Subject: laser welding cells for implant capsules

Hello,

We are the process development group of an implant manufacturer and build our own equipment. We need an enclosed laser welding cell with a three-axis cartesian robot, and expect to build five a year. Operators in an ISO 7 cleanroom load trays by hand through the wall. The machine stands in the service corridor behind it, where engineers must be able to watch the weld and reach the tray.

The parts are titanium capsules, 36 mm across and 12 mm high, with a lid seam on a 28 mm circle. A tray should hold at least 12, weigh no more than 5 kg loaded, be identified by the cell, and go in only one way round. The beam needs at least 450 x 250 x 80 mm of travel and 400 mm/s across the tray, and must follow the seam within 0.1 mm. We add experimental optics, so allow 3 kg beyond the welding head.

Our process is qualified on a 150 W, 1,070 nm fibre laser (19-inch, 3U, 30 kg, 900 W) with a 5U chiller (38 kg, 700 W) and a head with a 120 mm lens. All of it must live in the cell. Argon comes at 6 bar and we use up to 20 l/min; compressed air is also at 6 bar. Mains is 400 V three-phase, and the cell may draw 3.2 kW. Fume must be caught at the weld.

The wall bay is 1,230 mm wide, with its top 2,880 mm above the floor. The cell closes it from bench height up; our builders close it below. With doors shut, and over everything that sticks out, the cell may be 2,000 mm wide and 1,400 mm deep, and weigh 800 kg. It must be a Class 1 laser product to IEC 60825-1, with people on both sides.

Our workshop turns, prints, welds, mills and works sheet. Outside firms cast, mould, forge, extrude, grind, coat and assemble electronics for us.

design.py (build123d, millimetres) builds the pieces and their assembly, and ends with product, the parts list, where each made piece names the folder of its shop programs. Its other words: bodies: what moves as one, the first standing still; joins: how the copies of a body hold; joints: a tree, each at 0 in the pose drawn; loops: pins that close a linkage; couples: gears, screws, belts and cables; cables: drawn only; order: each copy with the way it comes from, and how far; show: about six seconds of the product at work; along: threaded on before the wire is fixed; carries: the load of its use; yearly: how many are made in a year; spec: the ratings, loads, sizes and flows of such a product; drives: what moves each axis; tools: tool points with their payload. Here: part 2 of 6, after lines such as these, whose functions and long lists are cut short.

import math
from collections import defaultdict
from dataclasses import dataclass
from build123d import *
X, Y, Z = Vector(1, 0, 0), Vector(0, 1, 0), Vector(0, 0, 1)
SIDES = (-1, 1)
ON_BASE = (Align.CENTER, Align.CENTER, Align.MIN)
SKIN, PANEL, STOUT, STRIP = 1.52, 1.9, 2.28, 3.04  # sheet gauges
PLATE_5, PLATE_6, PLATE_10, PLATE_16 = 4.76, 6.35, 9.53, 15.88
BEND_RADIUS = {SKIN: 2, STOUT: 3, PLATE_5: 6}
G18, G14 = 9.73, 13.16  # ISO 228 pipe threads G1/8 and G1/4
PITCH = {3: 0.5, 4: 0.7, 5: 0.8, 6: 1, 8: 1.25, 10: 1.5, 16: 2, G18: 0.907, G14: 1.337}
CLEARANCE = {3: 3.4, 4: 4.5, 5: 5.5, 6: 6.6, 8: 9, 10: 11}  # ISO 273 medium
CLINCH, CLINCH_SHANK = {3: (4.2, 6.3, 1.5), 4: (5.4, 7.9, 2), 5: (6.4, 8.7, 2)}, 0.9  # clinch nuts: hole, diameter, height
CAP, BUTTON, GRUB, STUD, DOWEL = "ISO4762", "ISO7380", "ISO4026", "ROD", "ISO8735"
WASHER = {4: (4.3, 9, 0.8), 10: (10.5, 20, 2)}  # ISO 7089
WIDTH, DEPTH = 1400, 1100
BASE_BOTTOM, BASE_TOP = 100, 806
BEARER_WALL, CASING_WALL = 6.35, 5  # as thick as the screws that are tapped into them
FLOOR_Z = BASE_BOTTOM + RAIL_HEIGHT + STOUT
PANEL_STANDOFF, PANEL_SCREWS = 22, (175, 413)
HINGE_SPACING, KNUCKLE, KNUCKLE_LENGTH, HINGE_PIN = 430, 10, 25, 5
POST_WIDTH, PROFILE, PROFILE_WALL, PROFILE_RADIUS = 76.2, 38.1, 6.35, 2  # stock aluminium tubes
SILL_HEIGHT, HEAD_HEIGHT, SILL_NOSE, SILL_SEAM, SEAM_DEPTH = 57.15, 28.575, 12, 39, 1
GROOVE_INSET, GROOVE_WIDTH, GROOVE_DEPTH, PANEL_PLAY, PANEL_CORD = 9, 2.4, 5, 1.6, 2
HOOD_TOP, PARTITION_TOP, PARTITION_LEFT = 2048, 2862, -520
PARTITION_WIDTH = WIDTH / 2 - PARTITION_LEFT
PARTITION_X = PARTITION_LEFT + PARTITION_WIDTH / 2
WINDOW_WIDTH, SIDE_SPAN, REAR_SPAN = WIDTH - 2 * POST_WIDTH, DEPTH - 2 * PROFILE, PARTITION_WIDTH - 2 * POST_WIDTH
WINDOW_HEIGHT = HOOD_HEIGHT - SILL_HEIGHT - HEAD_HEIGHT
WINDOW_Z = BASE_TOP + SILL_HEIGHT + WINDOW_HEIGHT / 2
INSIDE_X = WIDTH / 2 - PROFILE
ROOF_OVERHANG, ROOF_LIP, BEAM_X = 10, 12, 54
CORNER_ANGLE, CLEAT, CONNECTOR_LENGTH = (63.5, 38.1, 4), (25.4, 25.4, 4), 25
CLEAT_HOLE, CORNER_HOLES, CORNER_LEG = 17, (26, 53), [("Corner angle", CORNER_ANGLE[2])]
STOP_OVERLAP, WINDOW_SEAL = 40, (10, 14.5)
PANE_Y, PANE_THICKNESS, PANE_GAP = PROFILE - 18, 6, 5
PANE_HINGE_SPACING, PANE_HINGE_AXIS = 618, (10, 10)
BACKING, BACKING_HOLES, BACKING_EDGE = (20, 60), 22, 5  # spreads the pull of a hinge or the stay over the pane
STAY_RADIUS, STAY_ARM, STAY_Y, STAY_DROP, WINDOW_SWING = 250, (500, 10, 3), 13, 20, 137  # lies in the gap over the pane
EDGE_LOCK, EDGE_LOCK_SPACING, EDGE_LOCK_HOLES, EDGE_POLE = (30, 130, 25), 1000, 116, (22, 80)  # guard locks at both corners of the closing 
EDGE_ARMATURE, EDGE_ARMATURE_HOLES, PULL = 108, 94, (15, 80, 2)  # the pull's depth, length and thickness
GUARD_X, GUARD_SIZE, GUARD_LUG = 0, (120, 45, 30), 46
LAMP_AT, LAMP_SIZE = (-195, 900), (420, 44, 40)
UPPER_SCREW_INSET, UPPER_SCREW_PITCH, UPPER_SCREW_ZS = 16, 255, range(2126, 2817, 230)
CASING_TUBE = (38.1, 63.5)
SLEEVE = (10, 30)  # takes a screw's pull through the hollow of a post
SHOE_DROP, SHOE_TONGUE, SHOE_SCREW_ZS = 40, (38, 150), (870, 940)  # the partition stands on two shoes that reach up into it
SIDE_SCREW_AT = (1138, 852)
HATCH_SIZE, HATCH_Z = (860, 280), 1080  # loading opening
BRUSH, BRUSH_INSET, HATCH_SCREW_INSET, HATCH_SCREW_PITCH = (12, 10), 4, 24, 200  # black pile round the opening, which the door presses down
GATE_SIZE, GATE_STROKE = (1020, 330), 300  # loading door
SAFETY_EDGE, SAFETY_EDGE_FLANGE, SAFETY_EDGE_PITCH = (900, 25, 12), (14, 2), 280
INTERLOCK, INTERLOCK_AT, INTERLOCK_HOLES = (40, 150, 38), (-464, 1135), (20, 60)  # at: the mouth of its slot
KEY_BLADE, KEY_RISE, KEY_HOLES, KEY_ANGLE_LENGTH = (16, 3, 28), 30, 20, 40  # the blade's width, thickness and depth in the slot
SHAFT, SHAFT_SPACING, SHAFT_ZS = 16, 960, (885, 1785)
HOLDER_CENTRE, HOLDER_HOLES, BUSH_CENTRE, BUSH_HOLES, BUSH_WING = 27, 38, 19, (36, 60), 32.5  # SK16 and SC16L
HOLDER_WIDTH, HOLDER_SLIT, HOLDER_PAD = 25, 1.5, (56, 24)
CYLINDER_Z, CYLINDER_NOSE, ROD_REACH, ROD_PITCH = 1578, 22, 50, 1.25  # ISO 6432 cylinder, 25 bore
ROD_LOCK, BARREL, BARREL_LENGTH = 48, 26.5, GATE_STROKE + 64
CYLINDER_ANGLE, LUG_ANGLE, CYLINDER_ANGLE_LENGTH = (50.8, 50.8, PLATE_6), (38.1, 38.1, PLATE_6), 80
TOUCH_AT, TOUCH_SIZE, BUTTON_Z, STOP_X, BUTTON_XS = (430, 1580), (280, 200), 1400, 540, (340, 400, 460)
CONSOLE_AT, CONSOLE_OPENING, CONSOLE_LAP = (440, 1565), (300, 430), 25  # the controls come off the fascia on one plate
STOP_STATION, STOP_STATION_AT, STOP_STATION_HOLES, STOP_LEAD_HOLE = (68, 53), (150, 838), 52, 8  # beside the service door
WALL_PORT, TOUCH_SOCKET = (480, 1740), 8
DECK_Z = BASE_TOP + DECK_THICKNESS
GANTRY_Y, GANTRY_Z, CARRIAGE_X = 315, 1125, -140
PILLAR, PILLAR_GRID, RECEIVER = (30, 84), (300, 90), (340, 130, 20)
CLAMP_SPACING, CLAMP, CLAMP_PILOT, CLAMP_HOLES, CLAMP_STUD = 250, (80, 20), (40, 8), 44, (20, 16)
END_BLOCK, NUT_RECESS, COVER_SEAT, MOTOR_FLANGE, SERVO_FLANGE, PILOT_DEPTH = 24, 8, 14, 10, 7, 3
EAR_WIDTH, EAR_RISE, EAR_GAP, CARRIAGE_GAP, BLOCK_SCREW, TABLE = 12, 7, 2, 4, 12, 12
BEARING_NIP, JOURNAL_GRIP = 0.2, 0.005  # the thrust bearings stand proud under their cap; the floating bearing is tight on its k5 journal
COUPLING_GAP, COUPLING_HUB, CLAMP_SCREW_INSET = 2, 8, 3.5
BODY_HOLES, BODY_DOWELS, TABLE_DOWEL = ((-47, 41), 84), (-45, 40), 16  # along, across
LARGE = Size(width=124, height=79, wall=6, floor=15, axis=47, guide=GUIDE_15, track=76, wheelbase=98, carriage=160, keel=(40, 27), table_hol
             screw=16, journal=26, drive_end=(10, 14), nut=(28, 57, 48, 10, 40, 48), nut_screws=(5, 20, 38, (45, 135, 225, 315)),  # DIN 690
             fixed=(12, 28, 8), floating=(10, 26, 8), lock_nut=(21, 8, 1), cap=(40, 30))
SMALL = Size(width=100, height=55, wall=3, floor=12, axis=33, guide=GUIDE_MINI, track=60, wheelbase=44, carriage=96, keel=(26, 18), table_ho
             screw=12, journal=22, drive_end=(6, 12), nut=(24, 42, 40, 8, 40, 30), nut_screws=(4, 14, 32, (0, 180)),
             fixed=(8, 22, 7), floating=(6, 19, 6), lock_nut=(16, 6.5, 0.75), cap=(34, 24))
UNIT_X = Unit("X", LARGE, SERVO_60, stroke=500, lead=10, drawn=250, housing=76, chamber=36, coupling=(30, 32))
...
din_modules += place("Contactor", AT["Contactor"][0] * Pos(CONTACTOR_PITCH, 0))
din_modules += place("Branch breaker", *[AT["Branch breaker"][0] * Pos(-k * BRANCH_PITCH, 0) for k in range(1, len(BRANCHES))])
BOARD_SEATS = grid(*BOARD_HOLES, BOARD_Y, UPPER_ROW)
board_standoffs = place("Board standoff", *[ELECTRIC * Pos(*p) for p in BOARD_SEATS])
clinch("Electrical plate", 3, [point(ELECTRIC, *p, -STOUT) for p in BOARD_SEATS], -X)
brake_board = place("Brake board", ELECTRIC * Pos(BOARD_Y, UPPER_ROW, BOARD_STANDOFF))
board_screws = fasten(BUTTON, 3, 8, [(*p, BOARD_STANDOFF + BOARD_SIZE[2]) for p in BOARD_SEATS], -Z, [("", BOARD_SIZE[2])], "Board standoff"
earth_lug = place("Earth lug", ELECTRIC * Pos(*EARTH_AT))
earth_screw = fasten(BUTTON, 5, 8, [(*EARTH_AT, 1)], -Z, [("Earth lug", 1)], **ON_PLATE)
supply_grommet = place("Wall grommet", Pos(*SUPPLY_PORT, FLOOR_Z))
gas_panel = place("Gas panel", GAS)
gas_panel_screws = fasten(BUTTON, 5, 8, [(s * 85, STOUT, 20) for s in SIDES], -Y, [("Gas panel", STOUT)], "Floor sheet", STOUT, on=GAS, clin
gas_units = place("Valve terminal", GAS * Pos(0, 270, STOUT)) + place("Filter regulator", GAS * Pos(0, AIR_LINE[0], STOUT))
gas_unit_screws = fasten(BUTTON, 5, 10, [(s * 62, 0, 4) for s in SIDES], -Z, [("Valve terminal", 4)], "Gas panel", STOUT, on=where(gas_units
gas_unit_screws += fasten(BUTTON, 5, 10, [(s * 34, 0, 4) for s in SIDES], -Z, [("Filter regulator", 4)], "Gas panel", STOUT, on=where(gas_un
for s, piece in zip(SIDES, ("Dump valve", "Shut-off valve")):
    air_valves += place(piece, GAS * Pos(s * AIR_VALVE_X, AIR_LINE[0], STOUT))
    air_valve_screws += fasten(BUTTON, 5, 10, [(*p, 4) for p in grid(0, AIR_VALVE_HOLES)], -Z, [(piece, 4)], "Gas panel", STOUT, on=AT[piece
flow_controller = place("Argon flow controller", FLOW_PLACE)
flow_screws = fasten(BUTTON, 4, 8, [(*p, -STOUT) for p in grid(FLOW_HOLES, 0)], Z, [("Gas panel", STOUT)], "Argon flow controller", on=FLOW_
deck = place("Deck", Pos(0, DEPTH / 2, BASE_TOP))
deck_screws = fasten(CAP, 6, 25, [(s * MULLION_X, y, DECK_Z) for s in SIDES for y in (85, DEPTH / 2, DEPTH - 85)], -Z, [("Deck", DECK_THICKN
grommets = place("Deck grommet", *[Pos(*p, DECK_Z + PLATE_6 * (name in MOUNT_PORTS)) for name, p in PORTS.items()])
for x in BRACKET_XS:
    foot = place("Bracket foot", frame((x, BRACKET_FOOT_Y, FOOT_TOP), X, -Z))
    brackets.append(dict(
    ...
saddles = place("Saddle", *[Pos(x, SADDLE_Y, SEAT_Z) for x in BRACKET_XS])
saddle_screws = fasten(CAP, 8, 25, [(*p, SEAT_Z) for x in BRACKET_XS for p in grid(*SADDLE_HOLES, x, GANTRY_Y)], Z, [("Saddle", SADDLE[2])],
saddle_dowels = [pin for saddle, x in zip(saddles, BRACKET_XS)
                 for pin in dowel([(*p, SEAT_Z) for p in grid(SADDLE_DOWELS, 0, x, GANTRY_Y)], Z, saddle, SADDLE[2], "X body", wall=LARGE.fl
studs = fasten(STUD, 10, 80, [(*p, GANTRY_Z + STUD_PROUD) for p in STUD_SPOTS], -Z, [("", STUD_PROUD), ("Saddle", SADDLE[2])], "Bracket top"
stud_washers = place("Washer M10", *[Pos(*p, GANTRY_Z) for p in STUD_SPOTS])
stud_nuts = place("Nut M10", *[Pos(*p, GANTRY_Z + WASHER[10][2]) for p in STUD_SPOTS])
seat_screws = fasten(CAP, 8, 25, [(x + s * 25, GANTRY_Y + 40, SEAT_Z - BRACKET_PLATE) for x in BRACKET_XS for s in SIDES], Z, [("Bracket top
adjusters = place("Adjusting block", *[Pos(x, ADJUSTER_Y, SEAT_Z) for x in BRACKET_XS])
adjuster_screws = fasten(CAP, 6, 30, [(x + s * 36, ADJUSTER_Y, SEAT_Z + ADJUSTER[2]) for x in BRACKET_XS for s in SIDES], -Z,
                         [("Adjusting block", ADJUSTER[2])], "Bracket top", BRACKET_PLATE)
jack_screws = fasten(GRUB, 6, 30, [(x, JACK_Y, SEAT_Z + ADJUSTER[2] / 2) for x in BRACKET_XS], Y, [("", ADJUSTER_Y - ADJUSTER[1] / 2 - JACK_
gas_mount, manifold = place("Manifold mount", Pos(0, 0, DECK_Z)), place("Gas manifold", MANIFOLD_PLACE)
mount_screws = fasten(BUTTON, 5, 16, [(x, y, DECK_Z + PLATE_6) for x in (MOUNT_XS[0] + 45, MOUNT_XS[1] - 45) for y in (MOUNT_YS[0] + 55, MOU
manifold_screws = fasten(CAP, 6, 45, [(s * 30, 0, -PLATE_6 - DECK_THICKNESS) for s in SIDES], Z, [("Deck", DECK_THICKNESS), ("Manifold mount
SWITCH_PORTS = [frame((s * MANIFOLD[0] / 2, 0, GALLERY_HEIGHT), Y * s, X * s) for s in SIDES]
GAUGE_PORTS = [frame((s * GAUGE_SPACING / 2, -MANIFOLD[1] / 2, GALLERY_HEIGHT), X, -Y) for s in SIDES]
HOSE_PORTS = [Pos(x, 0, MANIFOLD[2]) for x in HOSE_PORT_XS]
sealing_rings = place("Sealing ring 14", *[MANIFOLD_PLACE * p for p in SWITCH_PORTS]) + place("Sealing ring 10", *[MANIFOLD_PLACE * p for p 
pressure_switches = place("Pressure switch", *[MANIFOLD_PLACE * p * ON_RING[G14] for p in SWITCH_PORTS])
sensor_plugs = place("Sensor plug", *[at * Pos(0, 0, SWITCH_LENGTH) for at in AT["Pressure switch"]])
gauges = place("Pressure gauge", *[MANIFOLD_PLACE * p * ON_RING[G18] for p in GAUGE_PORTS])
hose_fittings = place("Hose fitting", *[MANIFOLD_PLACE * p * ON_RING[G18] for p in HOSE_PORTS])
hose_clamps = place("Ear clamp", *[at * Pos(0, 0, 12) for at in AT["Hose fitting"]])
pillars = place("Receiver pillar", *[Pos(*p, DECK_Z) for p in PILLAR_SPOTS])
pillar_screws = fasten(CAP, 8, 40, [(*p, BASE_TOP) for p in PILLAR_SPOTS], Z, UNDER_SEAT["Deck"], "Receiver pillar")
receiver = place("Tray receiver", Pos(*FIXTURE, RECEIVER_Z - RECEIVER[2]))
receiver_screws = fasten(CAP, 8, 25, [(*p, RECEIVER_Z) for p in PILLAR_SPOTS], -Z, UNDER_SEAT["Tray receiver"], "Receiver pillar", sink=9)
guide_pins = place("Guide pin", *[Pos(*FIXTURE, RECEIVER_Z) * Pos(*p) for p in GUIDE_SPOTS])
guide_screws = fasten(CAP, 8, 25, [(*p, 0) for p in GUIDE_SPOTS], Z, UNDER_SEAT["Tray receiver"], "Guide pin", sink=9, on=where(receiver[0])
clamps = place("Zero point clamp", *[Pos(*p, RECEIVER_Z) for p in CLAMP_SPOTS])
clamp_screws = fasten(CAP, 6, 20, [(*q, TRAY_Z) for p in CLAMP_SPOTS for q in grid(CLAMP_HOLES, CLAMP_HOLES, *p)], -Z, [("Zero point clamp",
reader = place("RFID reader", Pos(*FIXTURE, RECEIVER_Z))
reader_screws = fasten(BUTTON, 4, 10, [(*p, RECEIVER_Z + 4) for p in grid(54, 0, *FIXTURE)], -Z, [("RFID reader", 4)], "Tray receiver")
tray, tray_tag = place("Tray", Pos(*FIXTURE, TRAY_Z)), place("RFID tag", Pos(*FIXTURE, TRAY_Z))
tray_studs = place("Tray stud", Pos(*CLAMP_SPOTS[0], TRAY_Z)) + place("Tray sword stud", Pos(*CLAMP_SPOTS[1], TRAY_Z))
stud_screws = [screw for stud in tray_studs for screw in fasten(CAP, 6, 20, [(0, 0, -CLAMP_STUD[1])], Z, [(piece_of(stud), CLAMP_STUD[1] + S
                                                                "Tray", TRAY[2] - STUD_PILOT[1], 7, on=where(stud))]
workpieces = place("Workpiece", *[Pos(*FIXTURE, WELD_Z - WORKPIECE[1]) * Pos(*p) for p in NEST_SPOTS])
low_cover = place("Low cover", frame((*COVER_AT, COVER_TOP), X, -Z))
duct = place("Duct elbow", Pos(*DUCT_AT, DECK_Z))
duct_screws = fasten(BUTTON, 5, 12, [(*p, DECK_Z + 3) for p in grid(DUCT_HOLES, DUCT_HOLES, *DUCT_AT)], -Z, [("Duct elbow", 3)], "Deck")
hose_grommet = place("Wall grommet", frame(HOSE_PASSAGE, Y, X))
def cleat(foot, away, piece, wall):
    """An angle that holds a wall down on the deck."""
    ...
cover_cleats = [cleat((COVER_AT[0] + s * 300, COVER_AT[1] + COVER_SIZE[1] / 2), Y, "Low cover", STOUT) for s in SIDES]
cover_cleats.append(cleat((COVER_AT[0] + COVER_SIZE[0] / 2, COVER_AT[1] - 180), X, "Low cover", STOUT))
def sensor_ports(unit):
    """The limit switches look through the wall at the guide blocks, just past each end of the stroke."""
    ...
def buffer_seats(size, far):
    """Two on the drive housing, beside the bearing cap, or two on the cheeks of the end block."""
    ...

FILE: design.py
def lay_unit(unit, at, fixed, moving):
    """Sets all pieces of one linear unit, and gives their copies by role."""
    size, guide, servo, name = unit.size, unit.size.guide, unit.servo, unit.name
    kind = "X" if size is LARGE else "Slide"  # Y and Z share these pieces
    body, housing, end, carriage = f"{name} body", f"{name} drive housing", f"{kind} end block", f"{kind} carriage"
    spindle, still, along = f"{name} spindle", dict(body=fixed, on=at), dict(body=moving, on=at)
    block_top, rail_grip = size.rail_seat + guide.block[4], guide.rail[1] - guide.screw[3]
    block_grip = BLOCK_SCREW - guide.holes[2] + 0.5
    thick, nut_x, end_x = size.height - CARRIAGE_GAP - block_top, unit.centre + size.carriage / 2, unit.span + (END_BLOCK + NUT_RECESS) / 2
    blocks = grid(size.wheelbase, size.track, unit.centre)
    block_holes = [q for p in blocks for q in grid(*guide.holes[:2], *p)]
    motor_pitch = servo.circle / math.sqrt(2)

    def on_axis(x, way=X, y=0, z=0):
        return at * frame((x, y, size.axis + z), Y, way)

    def rings(piece, *xs):
        return [place(f"{piece} outer ring", on_axis(x), body=fixed) + place(f"{piece} inner ring", on_axis(x), body=spindle) for x in xs]

    motor_at = on_axis(-unit.housing) * Rot(0, 0, {"X": 90, "Y": 0, "Z": -90}[name])
    nut_holes = [Y.rotate(Axis.X, angle) * size.nut_screws[2] / 2 + Vector(nut_x + size.nut[3], 0, size.axis) for angle in size.nut_screws[3]]
    channel = place(body, at, body=fixed)
    return dict(
        unit=unit, at=at, fixed=fixed, moving=moving, spindle=spindle, body=channel,
        rails=place(f"{name} rail", *[at * Pos(unit.span / 2, s * size.track / 2, size.rail_seat) for s in SIDES], body=fixed),
        rail_screws=fasten(CAP, *guide.screw[:2], [(unit.span / 2 + x, s * size.track / 2, size.rail_seat + rail_grip) for s in SIDES for x in rail_holes(unit)],
                           -Z, [("", rail_grip)], body, **still),
        blocks=place(f"{name} guide block", *[at * Pos(*p, size.rail_seat) for p in blocks], body=moving),
        carriage=place(carriage, at * Pos(unit.centre, 0), body=moving),
        block_screws=fasten(CAP, guide.screw[0], BLOCK_SCREW, [(x, y, block_top + block_grip) for x, y in block_holes if abs(y) > size.track / 2],
                            -Z, [(carriage, block_grip)], f"{name} guide block", guide.holes[2], **along)
        + fasten(CAP, guide.screw[0], BLOCK_SCREW, [(x, y, block_top + thick) for x, y in block_holes if abs(y) < size.track / 2],
                 -Z, [(carriage, thick)], f"{name} guide block", guide.holes[2], thick - block_grip, **along),
        housing=place(housing, at, body=fixed),
        housing_dowels=dowel([(*p, 0) for p in grid(0, 46, -27)], Z, channel[0], size.floor, housing, **still),
        housing_screws=fasten(CAP, 5, 16, [(*p, 0) for p in grid(34, 46, -27)], Z, [(body, size.floor)], housing, sink=size.floor - 6.5, **still),
        fixed_bearings=rings(f"{kind} thrust bearing", -2 * size.fixed[2], -size.fixed[2]),
        cap=place(f"{kind} bearing cap", on_axis(0), body=fixed),
        cap_screws=fasten(CAP, 3, 10, [(PLATE_5, *p) for p in grid(size.cap[1], size.cap[1], 0, size.axis)],
                          -X, [(f"{kind} bearing cap", PLATE_5), ("", BEARING_NIP)], housing, **still),
        buffers=place("Buffer", *[at * p for p in buffer_seats(size, far=False)], *[at * Pos(unit.span, 0) * p for p in buffer_seats(size, far=True)], body=fixed),
        screw=place(f"{name} ball screw", on_axis(0), body=spindle),
        nut=place(f"{name} ball nut", on_axis(nut_x), body=moving),
        nut_screws=fasten(CAP, *size.nut_screws[:2], nut_holes, -X, [(f"{name} ball nut", size.nut[3])], carriage, **along),
        lock_nut=place(f"{kind} lock nut", on_axis(-2 * size.fixed[2], -X), body=spindle),
        coupling=place(f"{name} coupling", on_axis(-size.journal - COUPLING_GAP, -X), body=spindle),
        motor=place(f"{name} motor stator", motor_at, body=fixed) + place(f"{name} motor rotor", motor_at, body=spindle),
        motor_screws=fasten(CAP, servo.screw, 16, [(-unit.housing - SERVO_FLANGE, *p) for p in grid(motor_pitch, motor_pitch, 0, size.axis)],
                            X, [(f"{name} motor stator", SERVO_FLANGE)], housing, **still),
        floating_bearing=rings(f"{kind} floating bearing", unit.thread)[0],
        end=place(end, at * Pos(unit.span, 0), body=fixed),
        end_dowels=dowel([(*p, 0) for p in grid(0, 76, end_x)], Z, channel[0], size.floor, end, **still),
        end_screws=fasten(CAP, 5, 16, [(*p, 0) for p in grid(0, 46, end_x)], Z, [(body, size.floor)], end, sink=size.floor - 6.5, **still),
        sensors=place(f"{kind} limit switch", *[at * port for port in sensor_ports(unit)], body=fixed),
        cover=place(f"{name} cover", at * Pos(0, 0, size.height), body=fixed),
        cover_screws=[copy for x, piece in ((-COVER_SEAT / 2, housing), (end_x, end))
                      for copy in fasten(BUTTON, 4, 8, [(x, 0, size.lip[1])], -Z, [(f"{name} cover", STRIP)], piece, **still)])


def rail_length(unit):
    return unit.span - 4


def rail_holes(unit):
    pitch = unit.size.guide.pitch
    count = int((rail_length(unit) - 12) // pitch) + 1
    return [(k - (count - 1) / 2) * pitch for k in range(count)]


def table_screws(axis, table, thickness):
    """Screws through a table into the ears of a carriage."""
    size, carriage = axis["unit"].size, axis["carriage"][0].rpartition("-")[0]
    thread, pitch = size.table_holes
    seats = [(*p, size.height + EAR_RISE + thickness) for p in grid(pitch, size.track, axis["unit"].centre)]
    return fasten(CAP, thread, 16, seats, -Z, [(table, thickness)], carriage, sink=thread + 0.5, body=axis["moving"], on=axis["at"])


def table_dowels(axis, table, thickness):
    """Locate a table on the ears of a carriage."""
    unit = axis["unit"]
    seats = [(*p, unit.size.height + EAR_RISE + thickness) for p in grid(0, unit.size.track, unit.centre + TABLE_DOWEL)]
    return dowel(seats, -Z, table[0], thickness, piece_of(axis["carriage"][0]), axis["moving"], axis["at"])


def body_dowels(axis, table, thickness):
    """Set a unit square on the table that carries it."""
    return dowel([(x, 0, -thickness) for x in BODY_DOWELS], Z, table[0], thickness, piece_of(axis["body"][0]), axis["fixed"], axis["at"])


def body_screws(axis, table, thickness):
    """Screws through a table into the floor of the unit that it carries."""
    seats = [(x, s * BODY_HOLES[1] / 2, -thickness) for x in BODY_HOLES[0] for s in SIDES]
    return fasten(CAP, 6, 16, seats, Z, [(table, thickness)], f"{axis['unit'].name} body", SMALL.floor, thickness - 5.5, axis["fixed"], axis["at"])


axis_x = lay_unit(UNIT_X, frame((X_ORIGIN, GANTRY_Y, GANTRY_Z), -X), "frame", "X slide")
axis_y = lay_unit(UNIT_Y, frame((CARRIAGE_X, Y_ORIGIN, Y_UNDERSIDE), Y), "X slide", "Y slide")
axis_z = lay_unit(UNIT_Z, frame((Z_AXIS_X, Z_BACK, Z_ORIGIN), -Z, Y), "Y slide", "Z slide")
axes = (axis_x, axis_y, axis_z)
x_covers, x_cover_screws = [], []
for piece, (inner, outer) in X_COVERS.items():
    at = axis_x["at"] * frame((outer, 0, LARGE.lip[1] + SKIN), X * math.copysign(1, outer), -Z)
    x_covers += place(piece, at)
    x_cover_screws += fasten(BUTTON, 4, 8, [(*p, 0) for p in grid(0, LARGE.mouth + 12, -abs(outer - inner) / 2)], Z, [(piece, SKIN)], "X body", LARGE.wall, on=at)
cover_grommet = place("Cover grommet", frame((X_BODY_ENDS[1] + BEND_RADIUS[SKIN] + SKIN, GANTRY_Y - X_CABLE_OFFSET, GANTRY_Z + LARGE.axis), Y, X))
x_table = place("X table", Pos(CARRIAGE_X, GANTRY_Y, X_TABLE_Z), body="X slide")
y_table = place("Y table", Pos(CARRIAGE_X, Y_ORIGIN + UNIT_Y.centre, Y_TABLE_Z), body="Y slide")
upright = place("Z upright", frame((0, Z_BACK, UPRIGHT_ZS[0]), X, -Y), body="Y slide")
head_plate = place("Head plate", frame((0, HEAD_PLATE_Y + HEAD_PLATE_THICKNESS, HEAD_PLATE_ZS[0]), X, -Y), body="Z slide")
x_table_screws, y_table_screws = table_screws(axis_x, "X table", TABLE), table_screws(axis_y, "Y table", TABLE)
head_plate_screws = table_screws(axis_z, "Head plate", HEAD_PLATE_THICKNESS)
y_body_screws, z_body_screws = body_screws(axis_y, "X table", TABLE), body_screws(axis_z, "Z upright", UPRIGHT_THICKNESS)
x_table_dowels, y_table_dowels = table_dowels(axis_x, x_table, TABLE), table_dowels(axis_y, y_table, TABLE)
head_plate_dowels = table_dowels(axis_z, head_plate, HEAD_PLATE_THICKNESS)
y_body_dowels, z_body_dowels = body_dowels(axis_y, x_table, TABLE), body_dowels(axis_z, upright, UPRIGHT_THICKNESS)
UPRIGHT_FOOT = dict(body="Y slide", on=Pos(CARRIAGE_X, Z_BACK - UPRIGHT_THICKNESS / 2, Y_TABLE_Z))
upright_screws = fasten(CAP, 6, 20, [(x, 0, 0) for x in UPRIGHT_SCREWS], Z, [("Y table", TABLE)], "Z upright", sink=6.5, **UPRIGHT_FOOT)
upright_dowels = dowel([(x, 0, 0) for x in UPRIGHT_DOWELS], Z, y_table[0], TABLE, "Z upright", **UPRIGHT_FOOT)
y_beam = place("Y beam", axis_y["at"] * frame((Y_BEAM_SPAN[0], 0, -Y_BEAM[1] / 2), Y, X), body="X slide")
Y_BEAM_SPOTS = [p for x in Y_BEAM_HOLES[0] for p in grid(0, Y_BEAM_HOLES[1], x)]
y_beam_screws = fasten(CAP, 6, 12, [(*p, -Y_BEAM[2]) for p in Y_BEAM_SPOTS], Z, [("Y beam", Y_BEAM[2])], "Y body", SMALL.floor, body="X slide", on=axis_y["at"])
GREASE_PORT = frame((GREASE_PLUG_AT[0], -SMALL.width / 2, GREASE_PLUG_AT[1]), X, -Y)
grease_plug = place("Grease plug", axis_y["at"] * GREASE_PORT, body="X slide")
ARM = frame((ARM_X, Z_BACK - UPRIGHT_THICKNESS, UPRIGHT_ZS[1]), Y, -X)  # its y points down
hose_arm = place("Hose arm", ARM, body="Y slide")
arm_screws = fasten(BUTTON, 5, 12, [(-PLATE_5, y, ARM_FLANGE - 10) for y in (45, 90)], X, [("Hose arm", PLATE_5)], "Z upright", UPRIGHT_THICKNESS, body="Y slide", on=ARM)
ARM_PORT = ARM * frame((ARM_FITTING[0], -ARM_FITTING[1], 0), X.rotate(Axis.Z, -35), -Z)
arm_fitting = place("Bulkhead fitting", ARM_PORT, body="Y slide")
arm_nut = place("Bulkhead nut", ARM_PORT * frame((0, 0, -PLATE_5), X, -Z), body="Y slide")
LOOP_POST = frame((CARRIAGE_X - SMALL.width / 2, LOOP_FOOT_Y, Y_UNDERSIDE + SMALL.floor / 2), -Z, -X)
LOOP_ANGLE, CLIP_LEGS = frame((UPRIGHT_LEFT, Z_BACK, LOOP_HEAD_Z), Y, -Z), ("", 2 * LOOP_CLIP[2] + 0.2)
LOOP_SEATS = [LOOP_POST * Pos(0, 0, PANEL_STANDOFF), frame(point(LOOP_ANGLE, CORNER_HOLES[1], 0), -Z, -X)]
loop_post = place("Standoff", LOOP_POST, body="X slide")
loop_angle = place("Corner angle", LOOP_ANGLE * Pos(0, 0, -CONNECTOR_LENGTH / 2), body="Y slide")
loop_clips = [place("Loop clip", at * Pos(-LOOP_CLIP_HOLE, 0), body=body)[0] for at, body in zip(LOOP_SEATS, ("X slide", "Y slide"))]
loop_screws = fasten(BUTTON, 5, 10, [(0, 0, CLIP_LEGS[1])], -Z, [CLIP_LEGS], "Standoff", body="X slide", on=LOOP_SEATS[0])
loop_screws += fasten(BUTTON, 5, 12, [(CORNER_ANGLE[2], CORNER_HOLES[0], 0)], -X, CORNER_LEG, "Z upright", body="Y slide", on=LOOP_ANGLE)
loop_screws += fasten(BUTTON, 5, 12, [(CORNER_HOLES[1], CORNER_ANGLE[2], 0)], -Y, CORNER_LEG, "", body="Y slide", on=LOOP_ANGLE)
loop_nut = place("Nut M5", LOOP_SEATS[1] * Pos(0, 0, CLIP_LEGS[1]), body="Y slide")
head = place("Welding head", Pos(*BEAM_AT, HEAD_Z), body="Z slide")
head_screws = fasten(CAP, 5, 16, [(x, HEAD_PLATE_Y, z) for x, z in grid(*HEAD_HOLES, BEAM_AT[0], HEAD_Z)], Y, [("Head plate", HEAD_PLATE_THICKNESS)], "Welding head", sink=5.5, body="Z slide")
head_dowels = dowel([(x, HEAD_PLATE_Y, z) for x, z in grid(0, HEAD_HOLES[1], BEAM_AT[0], HEAD_Z)], Y, head_plate[0], HEAD_PLATE_THICKNESS, "Welding head", "Z slide")
CAMERA_PORT = frame((BEAM_AT[0], BEAM_AT[1] + HEAD_BLOCK[1] / 2, CAMERA_Z), X, Y)
camera = place("Seam camera", CAMERA_PORT, body="Z slide")
pickup = place("Fume pickup", frame(PICKUP_START, PICKUP_OFFSET.normalized()), body="Z slide")
pickup_holder = place("Pickup holder", Pos(*BEAM_AT, PICKUP_HOLDER_Z), body="Z slide")
pickup_screws = fasten(BUTTON, 5, 10, [(*p, PICKUP_FLANGE[1] - 12) for p in grid(0, PICKUP_HOLES, HEAD_BLOCK[0] / 2 + STOUT)], -X, [("Pickup holder", STOUT)], "Welding head",
                       body="Z slide", on=where(pickup_holder[0]))
fibre_plug = place("Fibre plug", Pos(*BEAM_AT, COLLIMATOR_Z), body="Z slide")
cover_glass = place("Cover glass", Pos(*BEAM_AT, LENS_Z), body="Z slide")
gas_valve = place("Gas throttle", Pos(VALVE_X, HEAD_PLATE_Y - VALVE[1] / 2, VALVE_Z), body="Z slide")
valve_screws = fasten(CAP, 3, 25, [(VALVE_X + s * 9, HEAD_PLATE_Y - VALVE[1], VALVE_Z) for s in SIDES], Y, [("Gas throttle", VALVE[1])], "Head plate", HEAD_PLATE_THICKNESS, 3.5, "Z slide")
nozzle = place("Gas nozzle", frame(NOZZLE_START, NOZZLE_OFFSET.normalized()), body="Z slide")
nozzle_screw = fasten(GRUB, 3, 6, [NOZZLE_START - (0, NOZZLE_TUBE[0] / 2 + 6, NOZZLE_SOCKET / 2)], Y, [], "", body="Z slide")
hose_clip = place("Hose clip", frame((HOSE_CLIP_AT[0], HEAD_PLATE_Y, HOSE_CLIP_AT[1]), X, -Y), body="Z slide")
lead_clips = place("Hose clip", *[frame((x, GANTRY_Y + LARGE.width / 2, LEAD_Z), Z, Y) for x in LEAD_CLIP_XS])
DISTRIBUTOR = Pos(CARRIAGE_X - 66, GANTRY_Y, Y_UNDERSIDE)
distributor = place("Sensor distributor", DISTRIBUTOR, body="X slide")
distributor_screws = fasten(BUTTON, 3, 8, [(0, s * 26, 3) for s in SIDES], -Z, [("Sensor distributor", 3)], "X table", body="X slide", on=DISTRIBUTOR)

shelf = place("Chain shelf", frame((0, GANTRY_FRONT, SHELF_Z), X, -Z))
shelf_screws = fasten(BUTTON, 4, 8, [(x, GANTRY_FRONT - STOUT, SHELF_Z - 18) for x in range(-520, 401, 230)], Y, [("Chain shelf", STOUT)], "X body", LARGE.wall)
DRIVER_X = CHAIN_PINS[-1].X + CHAIN_END_HOLES[0]
driver = place("Chain driver", frame((DRIVER_X, GANTRY_FRONT, X_TABLE_Z), X, -Y), body="X slide")
driver_screws = fasten(BUTTON, 4, 12, [(DRIVER_X + s * 11, GANTRY_FRONT - PLATE_5, X_TABLE_Z + TABLE / 2) for s in SIDES], Y, [("Chain driver", PLATE_5)], "X table", body="X slide")
LINK_BODIES = ["frame" if k < RESTING_LINKS else f"chain link {k + 1}" for k in range(len(CHAIN_HEADINGS))]
links = [place("Chain link", Location(pin, (0, -heading, 0)), body=body)[0] for pin, heading, body in zip(CHAIN_PINS, CHAIN_HEADINGS, LINK_BODIES)]
chain_ends = place("Chain fixed end", Pos(CHAIN_PINS[0])) + place("Chain moving end", Pos(CHAIN_PINS[-1]), body="X slide")
CLAMP_SEAT = Pos(CHAIN_END_HOLES[0], 0, LINK_PLATE - LINK_HEIGHT / 2)
cable_clamps = place("Cable clamp", Pos(CHAIN_PINS[0]) * CLAMP_SEAT) + place("Cable clamp", Pos(CHAIN_PINS[-1]) * CLAMP_SEAT, body="X slide")
CLAMP_LAYER = ("Cable clamp", CABLE_CLAMP[2])

END_SEATS = [(*p, CLAMP_SEAT.position.Z + CABLE_CLAMP[2]) for p in grid(0, CHAIN_END_HOLES[1], CHAIN_END_HOLES[0])]
chain_screws = fasten(BUTTON, 4, 25, END_SEATS, -Z, [CLAMP_LAYER, ("Chain fixed end", LINK_PLATE)], "Chain shelf", STOUT, on=Pos(CHAIN_PINS[0]), clinched=True)
chain_screws += fasten(BUTTON, 4, 25, END_SEATS, -Z, [CLAMP_LAYER, ("Chain moving end", LINK_PLATE)], "Chain driver", PLATE_5, body="X slide", on=Pos(CHAIN_PINS[-1]))

# ---------------------------------------------------------------- layout: hood
HOOD_POST_X, FRONT_Y, REAR_Y = (WIDTH - POST_WIDTH) / 2, PROFILE / 2, DEPTH - PROFILE / 2
SILL_Z, HEADER_Z, LOW_SCREW_Z = BASE_TOP + SILL_HEIGHT / 2, HOOD_TOP - HEAD_HEIGHT / 2, DECK_Z + CLEAT_HOLE
SIDE_X, POST_SCREW_X = (WIDTH - PROFILE) / 2, INSIDE_X - PROFILE / 2
hinge_post = place("Hinge post", frame((-HOOD_POST_X, FRONT_Y, HOOD_TOP), -X, -Z))
closing_post = place("Closing post", Pos(HOOD_POST_X, FRONT_Y, BASE_TOP))
rear_post = place("Rear post", frame((-HOOD_POST_X, REAR_Y, BASE_TOP), -X))
corner_post = place("Partition corner post", frame((HOOD_POST_X, REAR_Y, PARTITION_TOP), X, -Z))
inner_post = place("Partition inner post", Pos(PARTITION_LEFT + POST_WIDTH / 2, REAR_Y, BASE_TOP))
front_sill = place("Front sill", frame((WINDOW_WIDTH / 2, FRONT_Y, SILL_Z), -Y, -X))
front_header = place("Front header", frame((-WINDOW_WIDTH / 2, FRONT_Y, HEADER_Z), -Y, X))
SILLS = {-1: "Left sill", 1: "Side sill"}
side_sills = [place(SILLS[s], frame((s * SIDE_X, (DEPTH + s * SIDE_SPAN) / 2, SILL_Z), X * s, Y * -s))[0] for s in SIDES]
side_headers = place("Side header", *[frame((s * SIDE_X, (DEPTH - s * SIDE_SPAN) / 2, HEADER_Z), X * s, Y * s) for s in SIDES])
rear_sill = place("Rear sill", frame((PARTITION_X - REAR_SPAN / 2, REAR_Y, SILL_Z), Y, X))
rear_headers = [place(piece, frame((PARTITION_X + REAR_SPAN / 2, REAR_Y, z), Y, -X))[0]
                for piece, z in (("Rear header", HEADER_Z), ("Partition header", PARTITION_TOP - HEAD_HEIGHT / 2))]
roof_beam = place("Roof beam", frame((BEAM_X, PROFILE, HEADER_Z), X, Y))
WALL_X = WIDTH / 2 - GROOVE_INSET - PANEL / 2
SIDE_PANEL = (SIDE_SPAN + 2 * GROOVE_DEPTH - 1, WINDOW_HEIGHT + 2 * GROOVE_DEPTH - PANEL_PLAY)
side_panels = place("Side panel", *[frame((s * WALL_X, DEPTH / 2, WINDOW_Z - PANEL_PLAY / 2), Y * s, X * s) for s in SIDES])
panel_cords = place("Panel gasket", *[Pos(s * (WIDTH / 2 - GROOVE_INSET), DEPTH / 2, HOOD_TOP - HEAD_HEIGHT + GROOVE_DEPTH) for s in SIDES])
hood_cleats = [cleat((s * INSIDE_X, y), X * -s, SILLS[s], PROFILE_WALL) for s in SIDES for y in (DEPTH / 2, DEPTH - 200)]
hood_cleats += [cleat((0, PROFILE), Y, "Front sill", PROFILE_WALL), cleat((0, DEPTH - PROFILE), -Y, "Rear sill", PROFILE_WALL)]
corner_angles, corner_screws = [], []
for s, inward, post, rails in ((-1, 1, "Hinge post", ("Front sill", "Front header")), (1, 1, "Closing post", ("Front sill", "Front header")),
                               (-1, -1, "Rear post", (None, None)), (1, -1, "Partition corner post", ("Rear sill", "Rear header"))):
    for z, rail, side_rail in zip((LOW_SCREW_Z, HEADER_Z), rails, (SILLS[s], "Side header")):
        at = frame((s * INSIDE_X, (DEPTH - inward * SIDE_SPAN) / 2, z), X * -s, Z * -s * inward)
        corner_angles += place("Corner angle", at * Pos(0, 0, -CONNECTOR_LENGTH / 2))
        corner_screws += fasten(BUTTON, 5, 12, [(PROFILE / 2, CORNER_ANGLE[2], 0)], -Y, CORNER_LEG, post, PROFILE_WALL, on=at)
        corner_screws += fasten(BUTTON, 5, 12, [(CORNER_ANGLE[2], CORNER_HOLES[0], 0)], -X, CORNER_LEG, side_rail, PROFILE_WALL, on=at)
        if rail:
            corner_screws += fasten(BUTTON, 5, 12, [(CORNER_HOLES[1], CORNER_ANGLE[2], 0)], -Y, CORNER_LEG, rail, PROFILE_WALL, on=at)
beam_cleats, beam_screws = [], []
for y, inward, header in ((PROFILE, Y, "Front header"), (DEPTH - PROFILE, -Y, "Rear header")):
    at, leg = frame((BEAM_X + PROFILE / 2, y, HEADER_Z), X, X.cross(inward)), [("Cleat", CLEAT[2])]
    beam_cleats += place("Cleat", at * Pos(0, 0, -CONNECTOR_LENGTH / 2))
    beam_screws += fasten(BUTTON, 5, 10, [(CLEAT_HOLE, CLEAT[2], 0)], -Y, leg, header, PROFILE_WALL, on=at)
    beam_screws += fasten(BUTTON, 5, 10, [(CLEAT[2], CLEAT_HOLE, 0)], -X, leg, "Roof beam", PROFILE_WALL, on=at)

ROOF_Z = HOOD_TOP + SKIN
roof = place("Roof", frame((0, 0, ROOF_Z), -X, -Z))
roof_screws = []
for piece, spots in (("Front header", [(x, FRONT_Y) for x in (-500, 0, 500)]), ("Side header", grid(2 * SIDE_X, 700, 0, DEPTH / 2)),
                     ("Roof beam", grid(0, 700, BEAM_X, DEPTH / 2))):
    roof_screws += fasten(BUTTON, 5, 10, [(*p, ROOF_Z) for p in spots], -Z, [("Roof", SKIN)], piece, PROFILE_WALL)
lamp = place("Cabin lamp", frame((*LAMP_AT, HOOD_TOP), X, -Z))
lamp_screws = fasten(BUTTON, 5, 12, [(*p, ROOF_Z) for p in grid(LAMP_SIZE[0] - 60, 0, *LAMP_AT)], -Z, [("Roof", SKIN)], "Cabin lamp")
wall_clips = place("Wall clip", *[frame((-WALL_X, y, z), Y, X) for y in (WALL_CLIP_Y, FIBRE_CLIP_Y) for z in WALL_CLIP_ZS])
TIE_PLACES = [frame(p, Vector(way).cross(Vector(way).cross(Z)), way) for p, way in FIBRE_TIES]
TIE_BODIES = ("frame", "frame", "X slide", "Z slide")
ties = [place("Cable tie", at, body=body)[0] for at, body in zip(TIE_PLACES, TIE_BODIES)]

STOP_STRIP_X = WINDOW_WIDTH / 2 - STOP_OVERLAP + POST_WIDTH / 2
stop_strips, stop_screws = [], []
for s, strip, post in zip(SIDES, ("Stop strip", "Closing strip"), ("Hinge post", "Closing post")):
    stop_strips += place(strip, frame((s * STOP_STRIP_X, PROFILE, WINDOW_Z), X * s, Y))
    stop_screws += fasten(BUTTON, 5, 10, [(s * POST_SCREW_X, PROFILE + STRIP, WINDOW_Z + z) for z in (-480, 0, 480)], -Y, [(strip, STRIP)], post, PROFILE_WALL)
window_seal = place("Window seal", frame((0, PROFILE, WINDOW_Z), X, -Y))
PANE_BACK = PANE_Y + PANE_THICKNESS
pane = place("Window pane", frame((0, PANE_BACK, WINDOW_Z), X, -Y), body="service door")
PANE_AXIS = Vector(PANE_HINGE_AXIS[0] - WINDOW_WIDTH / 2, PANE_HINGE_AXIS[1], WINDOW_Z)
PANE_HINGES = [Pos(PANE_AXIS + Z * s * PANE_HINGE_SPACING / 2) for s in SIDES]
frame_leaves, pane_leaves = place("Window hinge frame leaf", *PANE_HINGES), place("Window hinge pane leaf", *PANE_HINGES, body="service door")
leaf_screws = fasten(BUTTON, 4, 10, [point(h, 3 - PANE_HINGE_AXIS[0], 2, s * 23) for h in PANE_HINGES for s in SIDES], -X, [("Window hinge frame leaf", 3)], "Hinge post", PROFILE_WALL)
BACKING_PLACES = [frame(point(h, 14, PANE_BACK - PANE_AXIS.Y), -X, Y) for h in PANE_HINGES]
STAY_PIVOT = Vector(PANE_AXIS.X + STAY_RADIUS, STAY_Y, HOOD_TOP - HEAD_HEIGHT)
BACKING_PLACES.append(frame((STAY_PIVOT.X, PANE_BACK, STAY_PIVOT.Z - STAY_DROP), -Z, Y))
backings = place("Pane backing", *BACKING_PLACES, body="service door")
pane_screws = [fasten(BUTTON, 4, 14, [(*p, STRIP) for p in grid(0, BACKING_HOLES)], -Z, [("Pane backing", STRIP), ("Window pane", PANE_THICKNESS)], piece, 6, body="service door", on=at)
               for at, piece in zip(BACKING_PLACES, ("Window hinge pane leaf", "Window hinge pane leaf", "Stay bracket"))]
stay = place("Stay bracket", Pos(STAY_PIVOT), body="service door") + place("Stay arm", Pos(STAY_PIVOT), body="door stay")
STAY_OPEN = PANE_AXIS + (STAY_PIVOT - PANE_AXIS).rotate(Axis.Z, -WINDOW_SWING)
STAY_RUN = (STAY_OPEN.X + math.sqrt(STAY_ARM[0] ** 2 - (STAY_Y - STAY_OPEN.Y) ** 2), STAY_PIVOT.X + STAY_ARM[0])  # the pin's x, with the door open and shut
PANE_EDGE = WINDOW_WIDTH / 2 - PANE_GAP
EDGE_PLACES = [frame((PANE_EDGE - EDGE_POLE[0] / 2, PANE_BACK, WINDOW_Z + s * EDGE_LOCK_SPACING / 2), X, Y) for s in SIDES]
EDGE_GAP = PROFILE - PANE_BACK
edge_locks = place("Edge lock", *[at * Pos(0, 0, EDGE_GAP + STRIP) for at in EDGE_PLACES])
edge_lock_screws = fasten(BUTTON, 4, 10, [point(at, *p, EDGE_GAP) for at in EDGE_PLACES for p in grid(0, EDGE_LOCK_HOLES)], Y, [("Closing strip", STRIP)], "Edge lock")
strikes = place("Pane strike", *EDGE_PLACES, body="service door")
edge_targets = place("Edge armature", *[at * Pos(0, 0, PULL[2]) for at in EDGE_PLACES], body="service door")
edge_target_screws = fasten(BUTTON, 4, 14, [point(at, *p, -PANE_THICKNESS) for at in EDGE_PLACES for p in grid(0, EDGE_ARMATURE_HOLES)], Y,
                            [("Window pane", PANE_THICKNESS), ("Pane strike", PULL[2])], "Edge armature", EDGE_GAP - PULL[2], body="service door")
STATION = frame((-WIDTH / 2, *STOP_STATION_AT), Y, -X)
stop_station = place("Stop station", STATION)
station_screws = fasten(BUTTON, 4, 10, [(*p, 3) for p in grid(STOP_STATION_HOLES, 0)], -Z, [("Stop station", 3)], "Left sill", PROFILE_WALL, on=STATION)
GUARD = frame((GUARD_X, PROFILE, HEADER_Z - GUARD_LUG), -X, Y)
guard = place("Guard switch", GUARD)
guard_screws = fasten(BUTTON, 5, 10, [(s * 20, GUARD_LUG, 3) for s in SIDES], -Z, [("Guard switch", 3)], "Front header", PROFILE_WALL, on=GUARD)
window_target = place("Window armature", frame((GUARD_X, PANE_BACK, HEADER_Z - GUARD_LUG), X, Y), body="service door")
window_target_screws = fasten(BUTTON, 4, 12, [(s * 20, 0, -PANE_THICKNESS) for s in SIDES], Z, [("Window pane", PANE_THICKNESS)], "Window armature",
                              body="service door", on=where(window_target[0]))

# ---------------------------------------------------------------- layout: partition and loading door
CASING_Y = DEPTH + STOUT
FASCIA_Y = CASING_Y + CASING_TUBE[1] + SKIN
CAP_DEPTH = FASCIA_Y - DEPTH + PROFILE
rear_wall = place("Rear wall", frame((0, DEPTH, 0), Z, Y))  # its x and y are the cell's z and x
wall_screws = []
for piece, spots in (("Rear post", [(-POST_SCREW_X, z) for z in (875, 1430, 1960)]),
                     ("Partition inner post", [(PARTITION_LEFT + 52, z) for z in (875, 1430, 1960, 2760)]),
                     ("Partition corner post", [(POST_SCREW_X, z) for z in (875, 1430, 1960, 2760)]),
                     ("Rear sill", grid(800, 0, PARTITION_X, BASE_TOP + 45)), ("Rear header", grid(800, 0, PARTITION_X, HEADER_Z))):
    wall_screws += fasten(BUTTON, 5, 10, [(x, CASING_Y, z) for x, z in spots], -Y, [("Rear wall", STOUT)], piece, PROFILE_WALL)
upper_panel = place("Upper panel", frame((PARTITION_X, DEPTH - PROFILE, (ROOF_Z + PARTITION_TOP) / 2), X, -Y))
upper_screws = []
for piece, spots in (("Partition inner post", [(PARTITION_LEFT + UPPER_SCREW_INSET, z) for z in UPPER_SCREW_ZS]),
                     ("Partition corner post", [(WIDTH / 2 - UPPER_SCREW_INSET, z) for z in UPPER_SCREW_ZS]),
                     ("Partition header", [(PARTITION_X + k * UPPER_SCREW_PITCH, PARTITION_TOP - HEAD_HEIGHT / 2) for k in range(-2, 3)])):
    upper_screws += fasten(BUTTON, 5, 10, [(x, DEPTH - PROFILE - PANEL, z) for x, z in spots], Y, [("Upper panel", PANEL)], piece, PROFILE_WALL)
CASING_SPAN, CASING_MID = PARTITION_WIDTH - 2 * CASING_TUBE[0], CASING_Y + CASING_TUBE[1] / 2
CASING_XS = [PARTITION_X + s * (PARTITION_WIDTH - CASING_TUBE[0]) / 2 for s in SIDES]
CASING_ZS = {"Partition cross tube": (BASE_TOP + CASING_TUBE[0] / 2, PARTITION_TOP - CASING_TUBE[0] / 2),
             "Hatch rail": [HATCH_Z + s * (HATCH_SIZE[1] + CASING_TUBE[0]) / 2 for s in SIDES]}
UPRIGHTS, SHOE_BACK = ("Partition left upright", "Partition upright"), CASING_Y + CASING_TUBE[1] - CASING_WALL
casing_uprights = [place(piece, Pos(x, CASING_MID, BASE_TOP))[0] for piece, x in zip(UPRIGHTS, CASING_XS)]
casing_rails = [copy for piece, zs in CASING_ZS.items()
                for copy in place(piece, *[frame((PARTITION_X - s * CASING_SPAN / 2, CASING_MID, z), Z * s, X * s) for s, z in zip(SIDES, zs)])]
hatch_jambs = place("Hatch jamb", *[Pos(*p, HATCH_Z - HATCH_SIZE[1] / 2) for p in grid(HATCH_SIZE[0] + CASING_TUBE[0], 0, PARTITION_X, CASING_MID)])
hatch_screws = fasten(BUTTON, 5, 10, [(x, DEPTH, z) for k in range(-2, 3) for x, z in grid(0, HATCH_SIZE[1] + 2 * HATCH_SCREW_INSET, PARTITION_X + k * HATCH_SCREW_PITCH, HATCH_Z)],
                      Y, [("Rear wall", STOUT)], "Hatch rail", CASING_WALL)
hatch_brush = place("Hatch brush", frame((PARTITION_X, DEPTH, HATCH_Z), X, -Y))
shoes = place("Partition shoe", *[frame((x - PLATE_16 / 2, DEPTH, BASE_TOP), Y, X) for x in CASING_XS])
shoe_screws = [copy for piece, x in zip(UPRIGHTS, CASING_XS)
               for copy in fasten(CAP, 8, 25, [(x, FASCIA_Y, z) for z in SHOE_SCREW_ZS], -Y, [("Fascia", SKIN), (piece, CASING_WALL)], "Partition shoe")]
shoe_screws += fasten(BUTTON, 5, 20, [(WIDTH / 2, *SIDE_SCREW_AT)], -X, [(UPRIGHTS[1], CASING_WALL), ("", (CASING_TUBE[0] - PLATE_16) / 2 - CASING_WALL)], "Partition shoe", PLATE_16)
fascia = place("Fascia", frame((0, FASCIA_Y - SKIN, 0), Z, Y))
partition_cap = place("Partition cap", Pos(PARTITION_X, DEPTH - PROFILE + CAP_DEPTH / 2, PARTITION_TOP))
partition_cap_screws = fasten(BUTTON, 5, 10, [(*p, PARTITION_TOP + SKIN) for p in grid(1000, 0, PARTITION_X, REAR_Y)], -Z, [("Partition cap", SKIN)], "Partition header", PROFILE_WALL)
CASING_SEATS = {post: [Vector(x, DEPTH - PROFILE_WALL - SLEEVE[1], z) for z in (1000, 1480, 1900)] for x, post in zip(CASING_XS, ("Partition inner post", "Partition corner post"))}
casing_sleeves = place("Post sleeve", *[frame(seat + Y * SLEEVE[1], X, -Y) for seats in CASING_SEATS.values() for seat in seats])
casing_screws = [copy for (post, seats), piece in zip(CASING_SEATS.items(), UPRIGHTS)
                 for copy in fasten(CAP, 5, 45, seats, Y, [("", SLEEVE[1]), (post, PROFILE_WALL), ("Rear wall", STOUT)], piece, CASING_WALL)]
CONSOLE, CONSOLE_Y = frame((CONSOLE_AT[0], FASCIA_Y, CONSOLE_AT[1]), -X, Y), FASCIA_Y + SKIN
console = place("Operator plate", CONSOLE)
console_screws = fasten(BUTTON, 4, 8, [(*p, SKIN) for p in round_edge(*[side + CONSOLE_LAP for side in CONSOLE_OPENING])], -Z, [("Operator plate", SKIN)], "Fascia", SKIN,
                        on=CONSOLE, clinched=True)
TOUCH = frame((TOUCH_AT[0], CONSOLE_Y, TOUCH_AT[1]), -X, Y)
touch_panel = place("Touch panel", TOUCH)
touch_screws = fasten(BUTTON, 4, 8, [(*p, -SKIN) for p in grid(100, 100)], Z, [("Operator plate", SKIN)], "Touch panel", on=TOUCH)  # VESA 100
BUTTON_PLACES = [frame((x, CONSOLE_Y, BUTTON_Z), -X, Y) for x in (STOP_X, *BUTTON_XS)]
buttons = place("Emergency stop", BUTTON_PLACES[0]) + place("Push button", *BUTTON_PLACES[1:])
contact_blocks = place("Stop contact block", BUTTON_PLACES[0]) + place("Contact block", *BUTTON_PLACES[1:])
wall_grommet = place("Wall grommet", frame((WALL_PORT[0], DEPTH, WALL_PORT[1]), X, -Y))

SHAFT_Y = DEPTH - PLATE_6 - HOLDER_CENTRE
GATE_Y = SHAFT_Y + BUSH_CENTRE
SHAFT_XS = [PARTITION_X + s * SHAFT_SPACING / 2 for s in SIDES]
gate = place("Loading door", frame((PARTITION_X, GATE_Y + PLATE_6, HATCH_Z), X, -Y), body="loading door")
bushes = place("Linear bush", *[frame((x, GATE_Y, HATCH_Z), X, -Y) for x in SHAFT_XS], body="loading door")

bush_washers = place("Washer M4", *[at * Pos(*p, BUSH_WING) for at in AT["Linear bush"] for p in grid(*BUSH_HOLES)], body="loading door")
bush_screws = fasten(CAP, 4, 40, [point(at, 0, 0, WASHER[4][2]) for at in AT["Washer M4"]], Y, [("", WASHER[4][2]), ("Linear bush", BUSH_WING)], "Loading door", PLATE_6, body="loading door")
shafts = place("Guide shaft", *[Pos(x, SHAFT_Y, SHAFT_ZS[0] - 8) for x in SHAFT_XS])
holder_pads = place("Holder pad", *[frame((x, DEPTH, z), X * s, -Y) for z in SHAFT_ZS for s, x in zip(SIDES, SHAFT_XS)])
holders = place("Shaft holder", *[at * Pos(0, 0, PLATE_6) for at in AT["Holder pad"]])
holder_screws = fasten(BUTTON, 4, 20, [point(at, s * HOLDER_HOLES / 2, 0, 8) for at in AT["Shaft holder"] for s in SIDES], Y, [("", 8), ("Holder pad", PLATE_6)],
                       "Rear wall", STOUT, clinched=True)
HOLDER_JAW = (HOLDER_WIDTH - HOLDER_SLIT) / 2
pinch_screws = [copy for at in AT["Shaft holder"]
                for copy in fasten(CAP, 4, 20, [(-HOLDER_WIDTH / 2, 0, 39.5)], X, [("Shaft holder", HOLDER_JAW), ("", HOLDER_SLIT)], "Shaft holder", HOLDER_JAW, on=at)]
CYLINDER = frame((PARTITION_X, SHAFT_Y, CYLINDER_Z), X, -Z)
cylinder = place("Door cylinder barrel", CYLINDER) + place("Door cylinder rod", CYLINDER * Pos(0, 0, GATE_STROKE), body="loading door")
cylinder_nut = place("Cylinder nut", CYLINDER * Pos(0, 0, PLATE_6))
cylinder_switches = place("Cylinder switch", *[CYLINDER * Pos(0, 0, -ROD_LOCK - z) for z in (35, BARREL_LENGTH - 35)])
cylinder_bracket = place("Cylinder bracket", frame((PARTITION_X + CYLINDER_ANGLE_LENGTH / 2, DEPTH, CYLINDER_Z - PLATE_6), -Y, -X))
cylinder_screws = fasten(BUTTON, 5, 12, [(PARTITION_X + s * 28, DEPTH - PLATE_6, CYLINDER_Z + 28) for s in SIDES], Y, [("Cylinder bracket", PLATE_6)], "Rear wall", STOUT, clinched=True)
LUG_Z = CYLINDER_Z - GATE_STROKE - ROD_REACH + 12
gate_lug = place("Door lug", frame((PARTITION_X - CYLINDER_ANGLE_LENGTH / 2, GATE_Y, LUG_Z), -Y, X), body="loading door")
lug_screws = fasten(BUTTON, 5, 12, [(PARTITION_X + s * 28, GATE_Y - PLATE_6, LUG_Z - 25) for s in SIDES], Y, [("Door lug", PLATE_6)], "Loading door", PLATE_6, body="loading door")
rod_nuts = place("Rod nut", Pos(PARTITION_X, SHAFT_Y, LUG_Z), frame((PARTITION_X, SHAFT_Y, LUG_Z - PLATE_6), X, -Z), body="loading door")
GATE_FOOT = frame((PARTITION_X, GATE_Y, HATCH_Z - GATE_SIZE[1] / 2), X, -Y)
safety_edge = place("Safety edge", GATE_FOOT, body="loading door")
safety_edge_screws = fasten(BUTTON, 4, 8, [((k - 1.5) * SAFETY_EDGE_PITCH, SAFETY_EDGE_FLANGE[0] / 2, SAFETY_EDGE_FLANGE[1]) for k in range(4)], -Z,
                            [("Safety edge", SAFETY_EDGE_FLANGE[1])], "Loading door", PLATE_6, body="loading door", on=GATE_FOOT)
INTERLOCK_PLACE = frame((INTERLOCK_AT[0], DEPTH - PROFILE, INTERLOCK_AT[1]), X, -Y)
interlock = place("Door interlock", INTERLOCK_PLACE)
interlock_screws = fasten(CAP, 5, 45, [(*p, INTERLOCK[2]) for p in grid(*INTERLOCK_HOLES, 0, -INTERLOCK[1] / 2)], -Z, [("Door interlock", INTERLOCK[2])],
                          "Partition inner post", PROFILE_WALL, on=INTERLOCK_PLACE)
KEY_PLACE = frame((PARTITION_X - GATE_SIZE[0] / 2, DEPTH - PROFILE - INTERLOCK[2] / 2, INTERLOCK_AT[1] + KEY_RISE), Z, -X)  # its x points up
KEY_ANGLE = frame((KEY_PLACE.position.X, GATE_Y, KEY_PLACE.position.Z), -Y)
key_angle, door_key = place("Key bracket", KEY_ANGLE * Pos(0, 0, -KEY_ANGLE_LENGTH / 2), body="loading door"), place("Interlock key", KEY_PLACE, body="loading door")
key_screws = fasten(BUTTON, 5, 12, [(PLATE_6, 15, s * KEY_HOLES / 2) for s in SIDES], -X, [("Key bracket", PLATE_6)], "Loading door", PLATE_6, body="loading door", on=KEY_ANGLE)
key_screws += fasten(BUTTON, 5, 10, [(*p, KEY_BLADE[1]) for p in grid(KEY_HOLES, 0)], -Z, [("Interlock key", KEY_BLADE[1])], "Key bracket", PLATE_6, body="loading door", on=KEY_PLACE)


# ---------------------------------------------------------------- layout: earth points
def earth_point(sheet, spot, out, lead, body="frame"):
    """A stud welded on a stainless sheet, with a nut and a lug whose wire leaves along lead."""
    at = frame(spot, lead.cross(out), out)
    return dict(sheet=sheet, stud=place("Earth stud", at, body=body), lug=place("Earth lug", at * Pos(0, 0, 1), body=body), nut=place("Nut M5", at * Pos(0, 0, 2), body=body))


earths = {"frame": earth_point(floor_sheet, (500, 800, FLOOR_Z), Z, Y),
          "left wall": earth_point(side_panels[:1], (-WALL_X, 430, 960), X, -Z), "right wall": earth_point(side_panels[1:], (WALL_X, 980, 1020), -X, -Z),
          "rear wall": earth_point(rear_wall, (500, DEPTH, 1880), -Y, X), "roof": earth_point(roof, (560, 1010, HOOD_TOP), -Z, X)}
for door in doors:
    spot = door["axis"] + direction(door["at"], (70, 0, KNUCKLE / 2 + SKIN))
    earths[door["name"]] = earth_point(door["leaf"], spot, direction(door["at"], Z), -Z, door["name"])
deck_lug = place("Earth lug", frame((540, 900, BASE_TOP), X, -Z))
deck_lug_screw = fasten(BUTTON, 5, 10, [(0, 0, 1)], -Z, [("Earth lug", 1)], "Deck", on=where(deck_lug[0]))


# ---------------------------------------------------------------- features
def slab(xs, ys, zs, mode=Mode.ADD):
    with Locations((sum(xs) / 2, sum(ys) / 2, sum(zs) / 2)):
        Box(*(abs(b - a) for a, b in (xs, ys, zs)), mode=mode)


def about(size, middle=0):
    return middle - size / 2, middle + size / 2


def boss(d, length, at=(0, 0, 0), way=Z, mode=Mode.ADD):
    with Locations(Plane(at, z_dir=way)):
        Cylinder(d / 2, length, align=ON_BASE, mode=mode)


def pocket(d, depth, at=(0, 0, 0), way=Z):
    boss(d, depth, at, way, Mode.SUBTRACT)


LEAD_IN = 0.5


def seat(d, depth, at, way):
    """A bored seat with its lead-in chamfer."""
    pocket(d, depth, at, way)
    with Locations(Plane(at, z_dir=way)):
        Cone(d / 2 + LEAD_IN, d / 2, LEAD_IN, align=ON_BASE, mode=Mode.SUBTRACT)


def hexagon(flats, height, z=0, mode=Mode.ADD):
    with BuildSketch(Plane.XY.offset(z)) as sketch:
        RegularPolygon(flats / 2, 6, major_radius=False)
    extrude(sketch.sketch, amount=height, mode=mode)


def cut_bores(bores):
    """Drills, taps and counterbores, one size at a time."""
    steps = defaultdict(list)
    for bore in bores:
        mouth = Plane(bore.at, z_dir=bore.way)
        steps[bore.d, bore.depth].append(mouth)
        if bore.core_depth > bore.depth:
            steps[bore.core, bore.core_depth].append(mouth)
        if bore.sink:
            steps[bore.sink_d, bore.sink].append(mouth)
    for (d, depth), mouths in steps.items():
        with Locations(*mouths):
            Cylinder(d / 2, depth, align=ON_BASE, mode=Mode.SUBTRACT)


def port(at, d, depth, pitch=None, through=True):
    """A tapped hole that goes into the face on which the frame `at` stands."""
    return Bore(digits(at.position), digits(direction(at, -Z)), d, depth, through, pitch or PITCH[d])


def buffer_ports(size, far):
    return [port(at, 4, 8, through=False) for at in buffer_seats(size, far)]


def passage(at, d, depth):
    """A plain hole that goes into the face on which the frame `at` stands."""
    return Bore(digits(at.position), digits(direction(at, -Z)), d, depth)


OWN_HOLES = {  # threads and passages that no screw accounts for
    "Foot plate": [port(Pos(0, 0, PLATE_16), 16, PLATE_16)],
    "Narrow rebate": [passage(Pos(*p, STRIP), CLINCH[5][0], STRIP) for p in grid(*PANEL_SCREWS)],
    "Electrical plate": [passage(Pos(y - DEPTH / 2, z - FLOOR_Z, STOUT), CLINCH[3][0], STOUT) for y, z in BOARD_SEATS],
    "Gas manifold": [*[port(p, G14, 11, through=False) for p in SWITCH_PORTS], *[port(p, G18, 9, through=False) for p in GAUGE_PORTS + HOSE_PORTS]],
    "Tray receiver": [Bore((x, 0, RECEIVER[2]), (0, 0, -1), 9, RECEIVER[2]) for x in (-CLAMP_SPACING / 2, 0, CLAMP_SPACING / 2)],
    "Hose arm": [passage(ARM.inverse() * ARM_PORT, 10, PLATE_5)],
    "Cylinder bracket": [Bore((DEPTH - SHAFT_Y, 0, CYLINDER_ANGLE_LENGTH / 2), (0, 1, 0), CYLINDER_NOSE + 0.5, PLATE_6)],
    "Door lug": [passage(frame((BUSH_CENTRE, 0, CYLINDER_ANGLE_LENGTH / 2), X, -Y), CLEARANCE[10], PLATE_6)],
    "Gas throttle": [port(frame((0, -VALVE[1] / 2, (NOZZLE_SOCKET - VALVE[2]) / 2), X, -Y), 3, VALVE[1] / 2)],
    "Shaft holder": [passage(Pos(*p, 8), 5.5, 8) for p in grid(HOLDER_HOLES, 0)],  # M4 screws leave room to set the two shafts parallel
    "X table": [port(frame((LARGE.carriage / 2, k * TABLE_END_PITCH, TABLE / 2), Y, X), 5, 6, through=False) for k in (-1, 0, 1)],
    "Y beam": [passage(frame((y, -Y_BEAM[1] / 2, x - Y_BEAM_SPAN[0]), X, -Y), KEY_HOLE, Y_BEAM[2]) for x, y in Y_BEAM_SPOTS],
    "Left sill": [passage(AT["Left sill"][0].inverse() * STATION, STOP_LEAD_HOLE, PROFILE)],
    "X end block": buffer_ports(LARGE, far=True),
    "Slide end block": buffer_ports(SMALL, far=True),
    **{f"{u.name} drive housing": buffer_ports(u.size, far=False) for u in (UNIT_X, UNIT_Y, UNIT_Z)},
    **{f"{u.name} body": [port(p, 8, u.size.wall, 1) for p in sensor_ports(u)] for u in (UNIT_X, UNIT_Y, UNIT_Z)},
    **{post: [passage(AT[post][0].inverse() * frame((seat.X, DEPTH - PROFILE, seat.Z), X, -Y), SLEEVE[0] + 0.5, PROFILE_WALL) for seat in seats]
       for post, seats in CASING_SEATS.items()},
}
OWN_HOLES["Y body"] += [port(axis_y["at"].inverse() * LOOP_POST, 5, 8, through=False), port(GREASE_PORT, 6, SMALL.wall)]
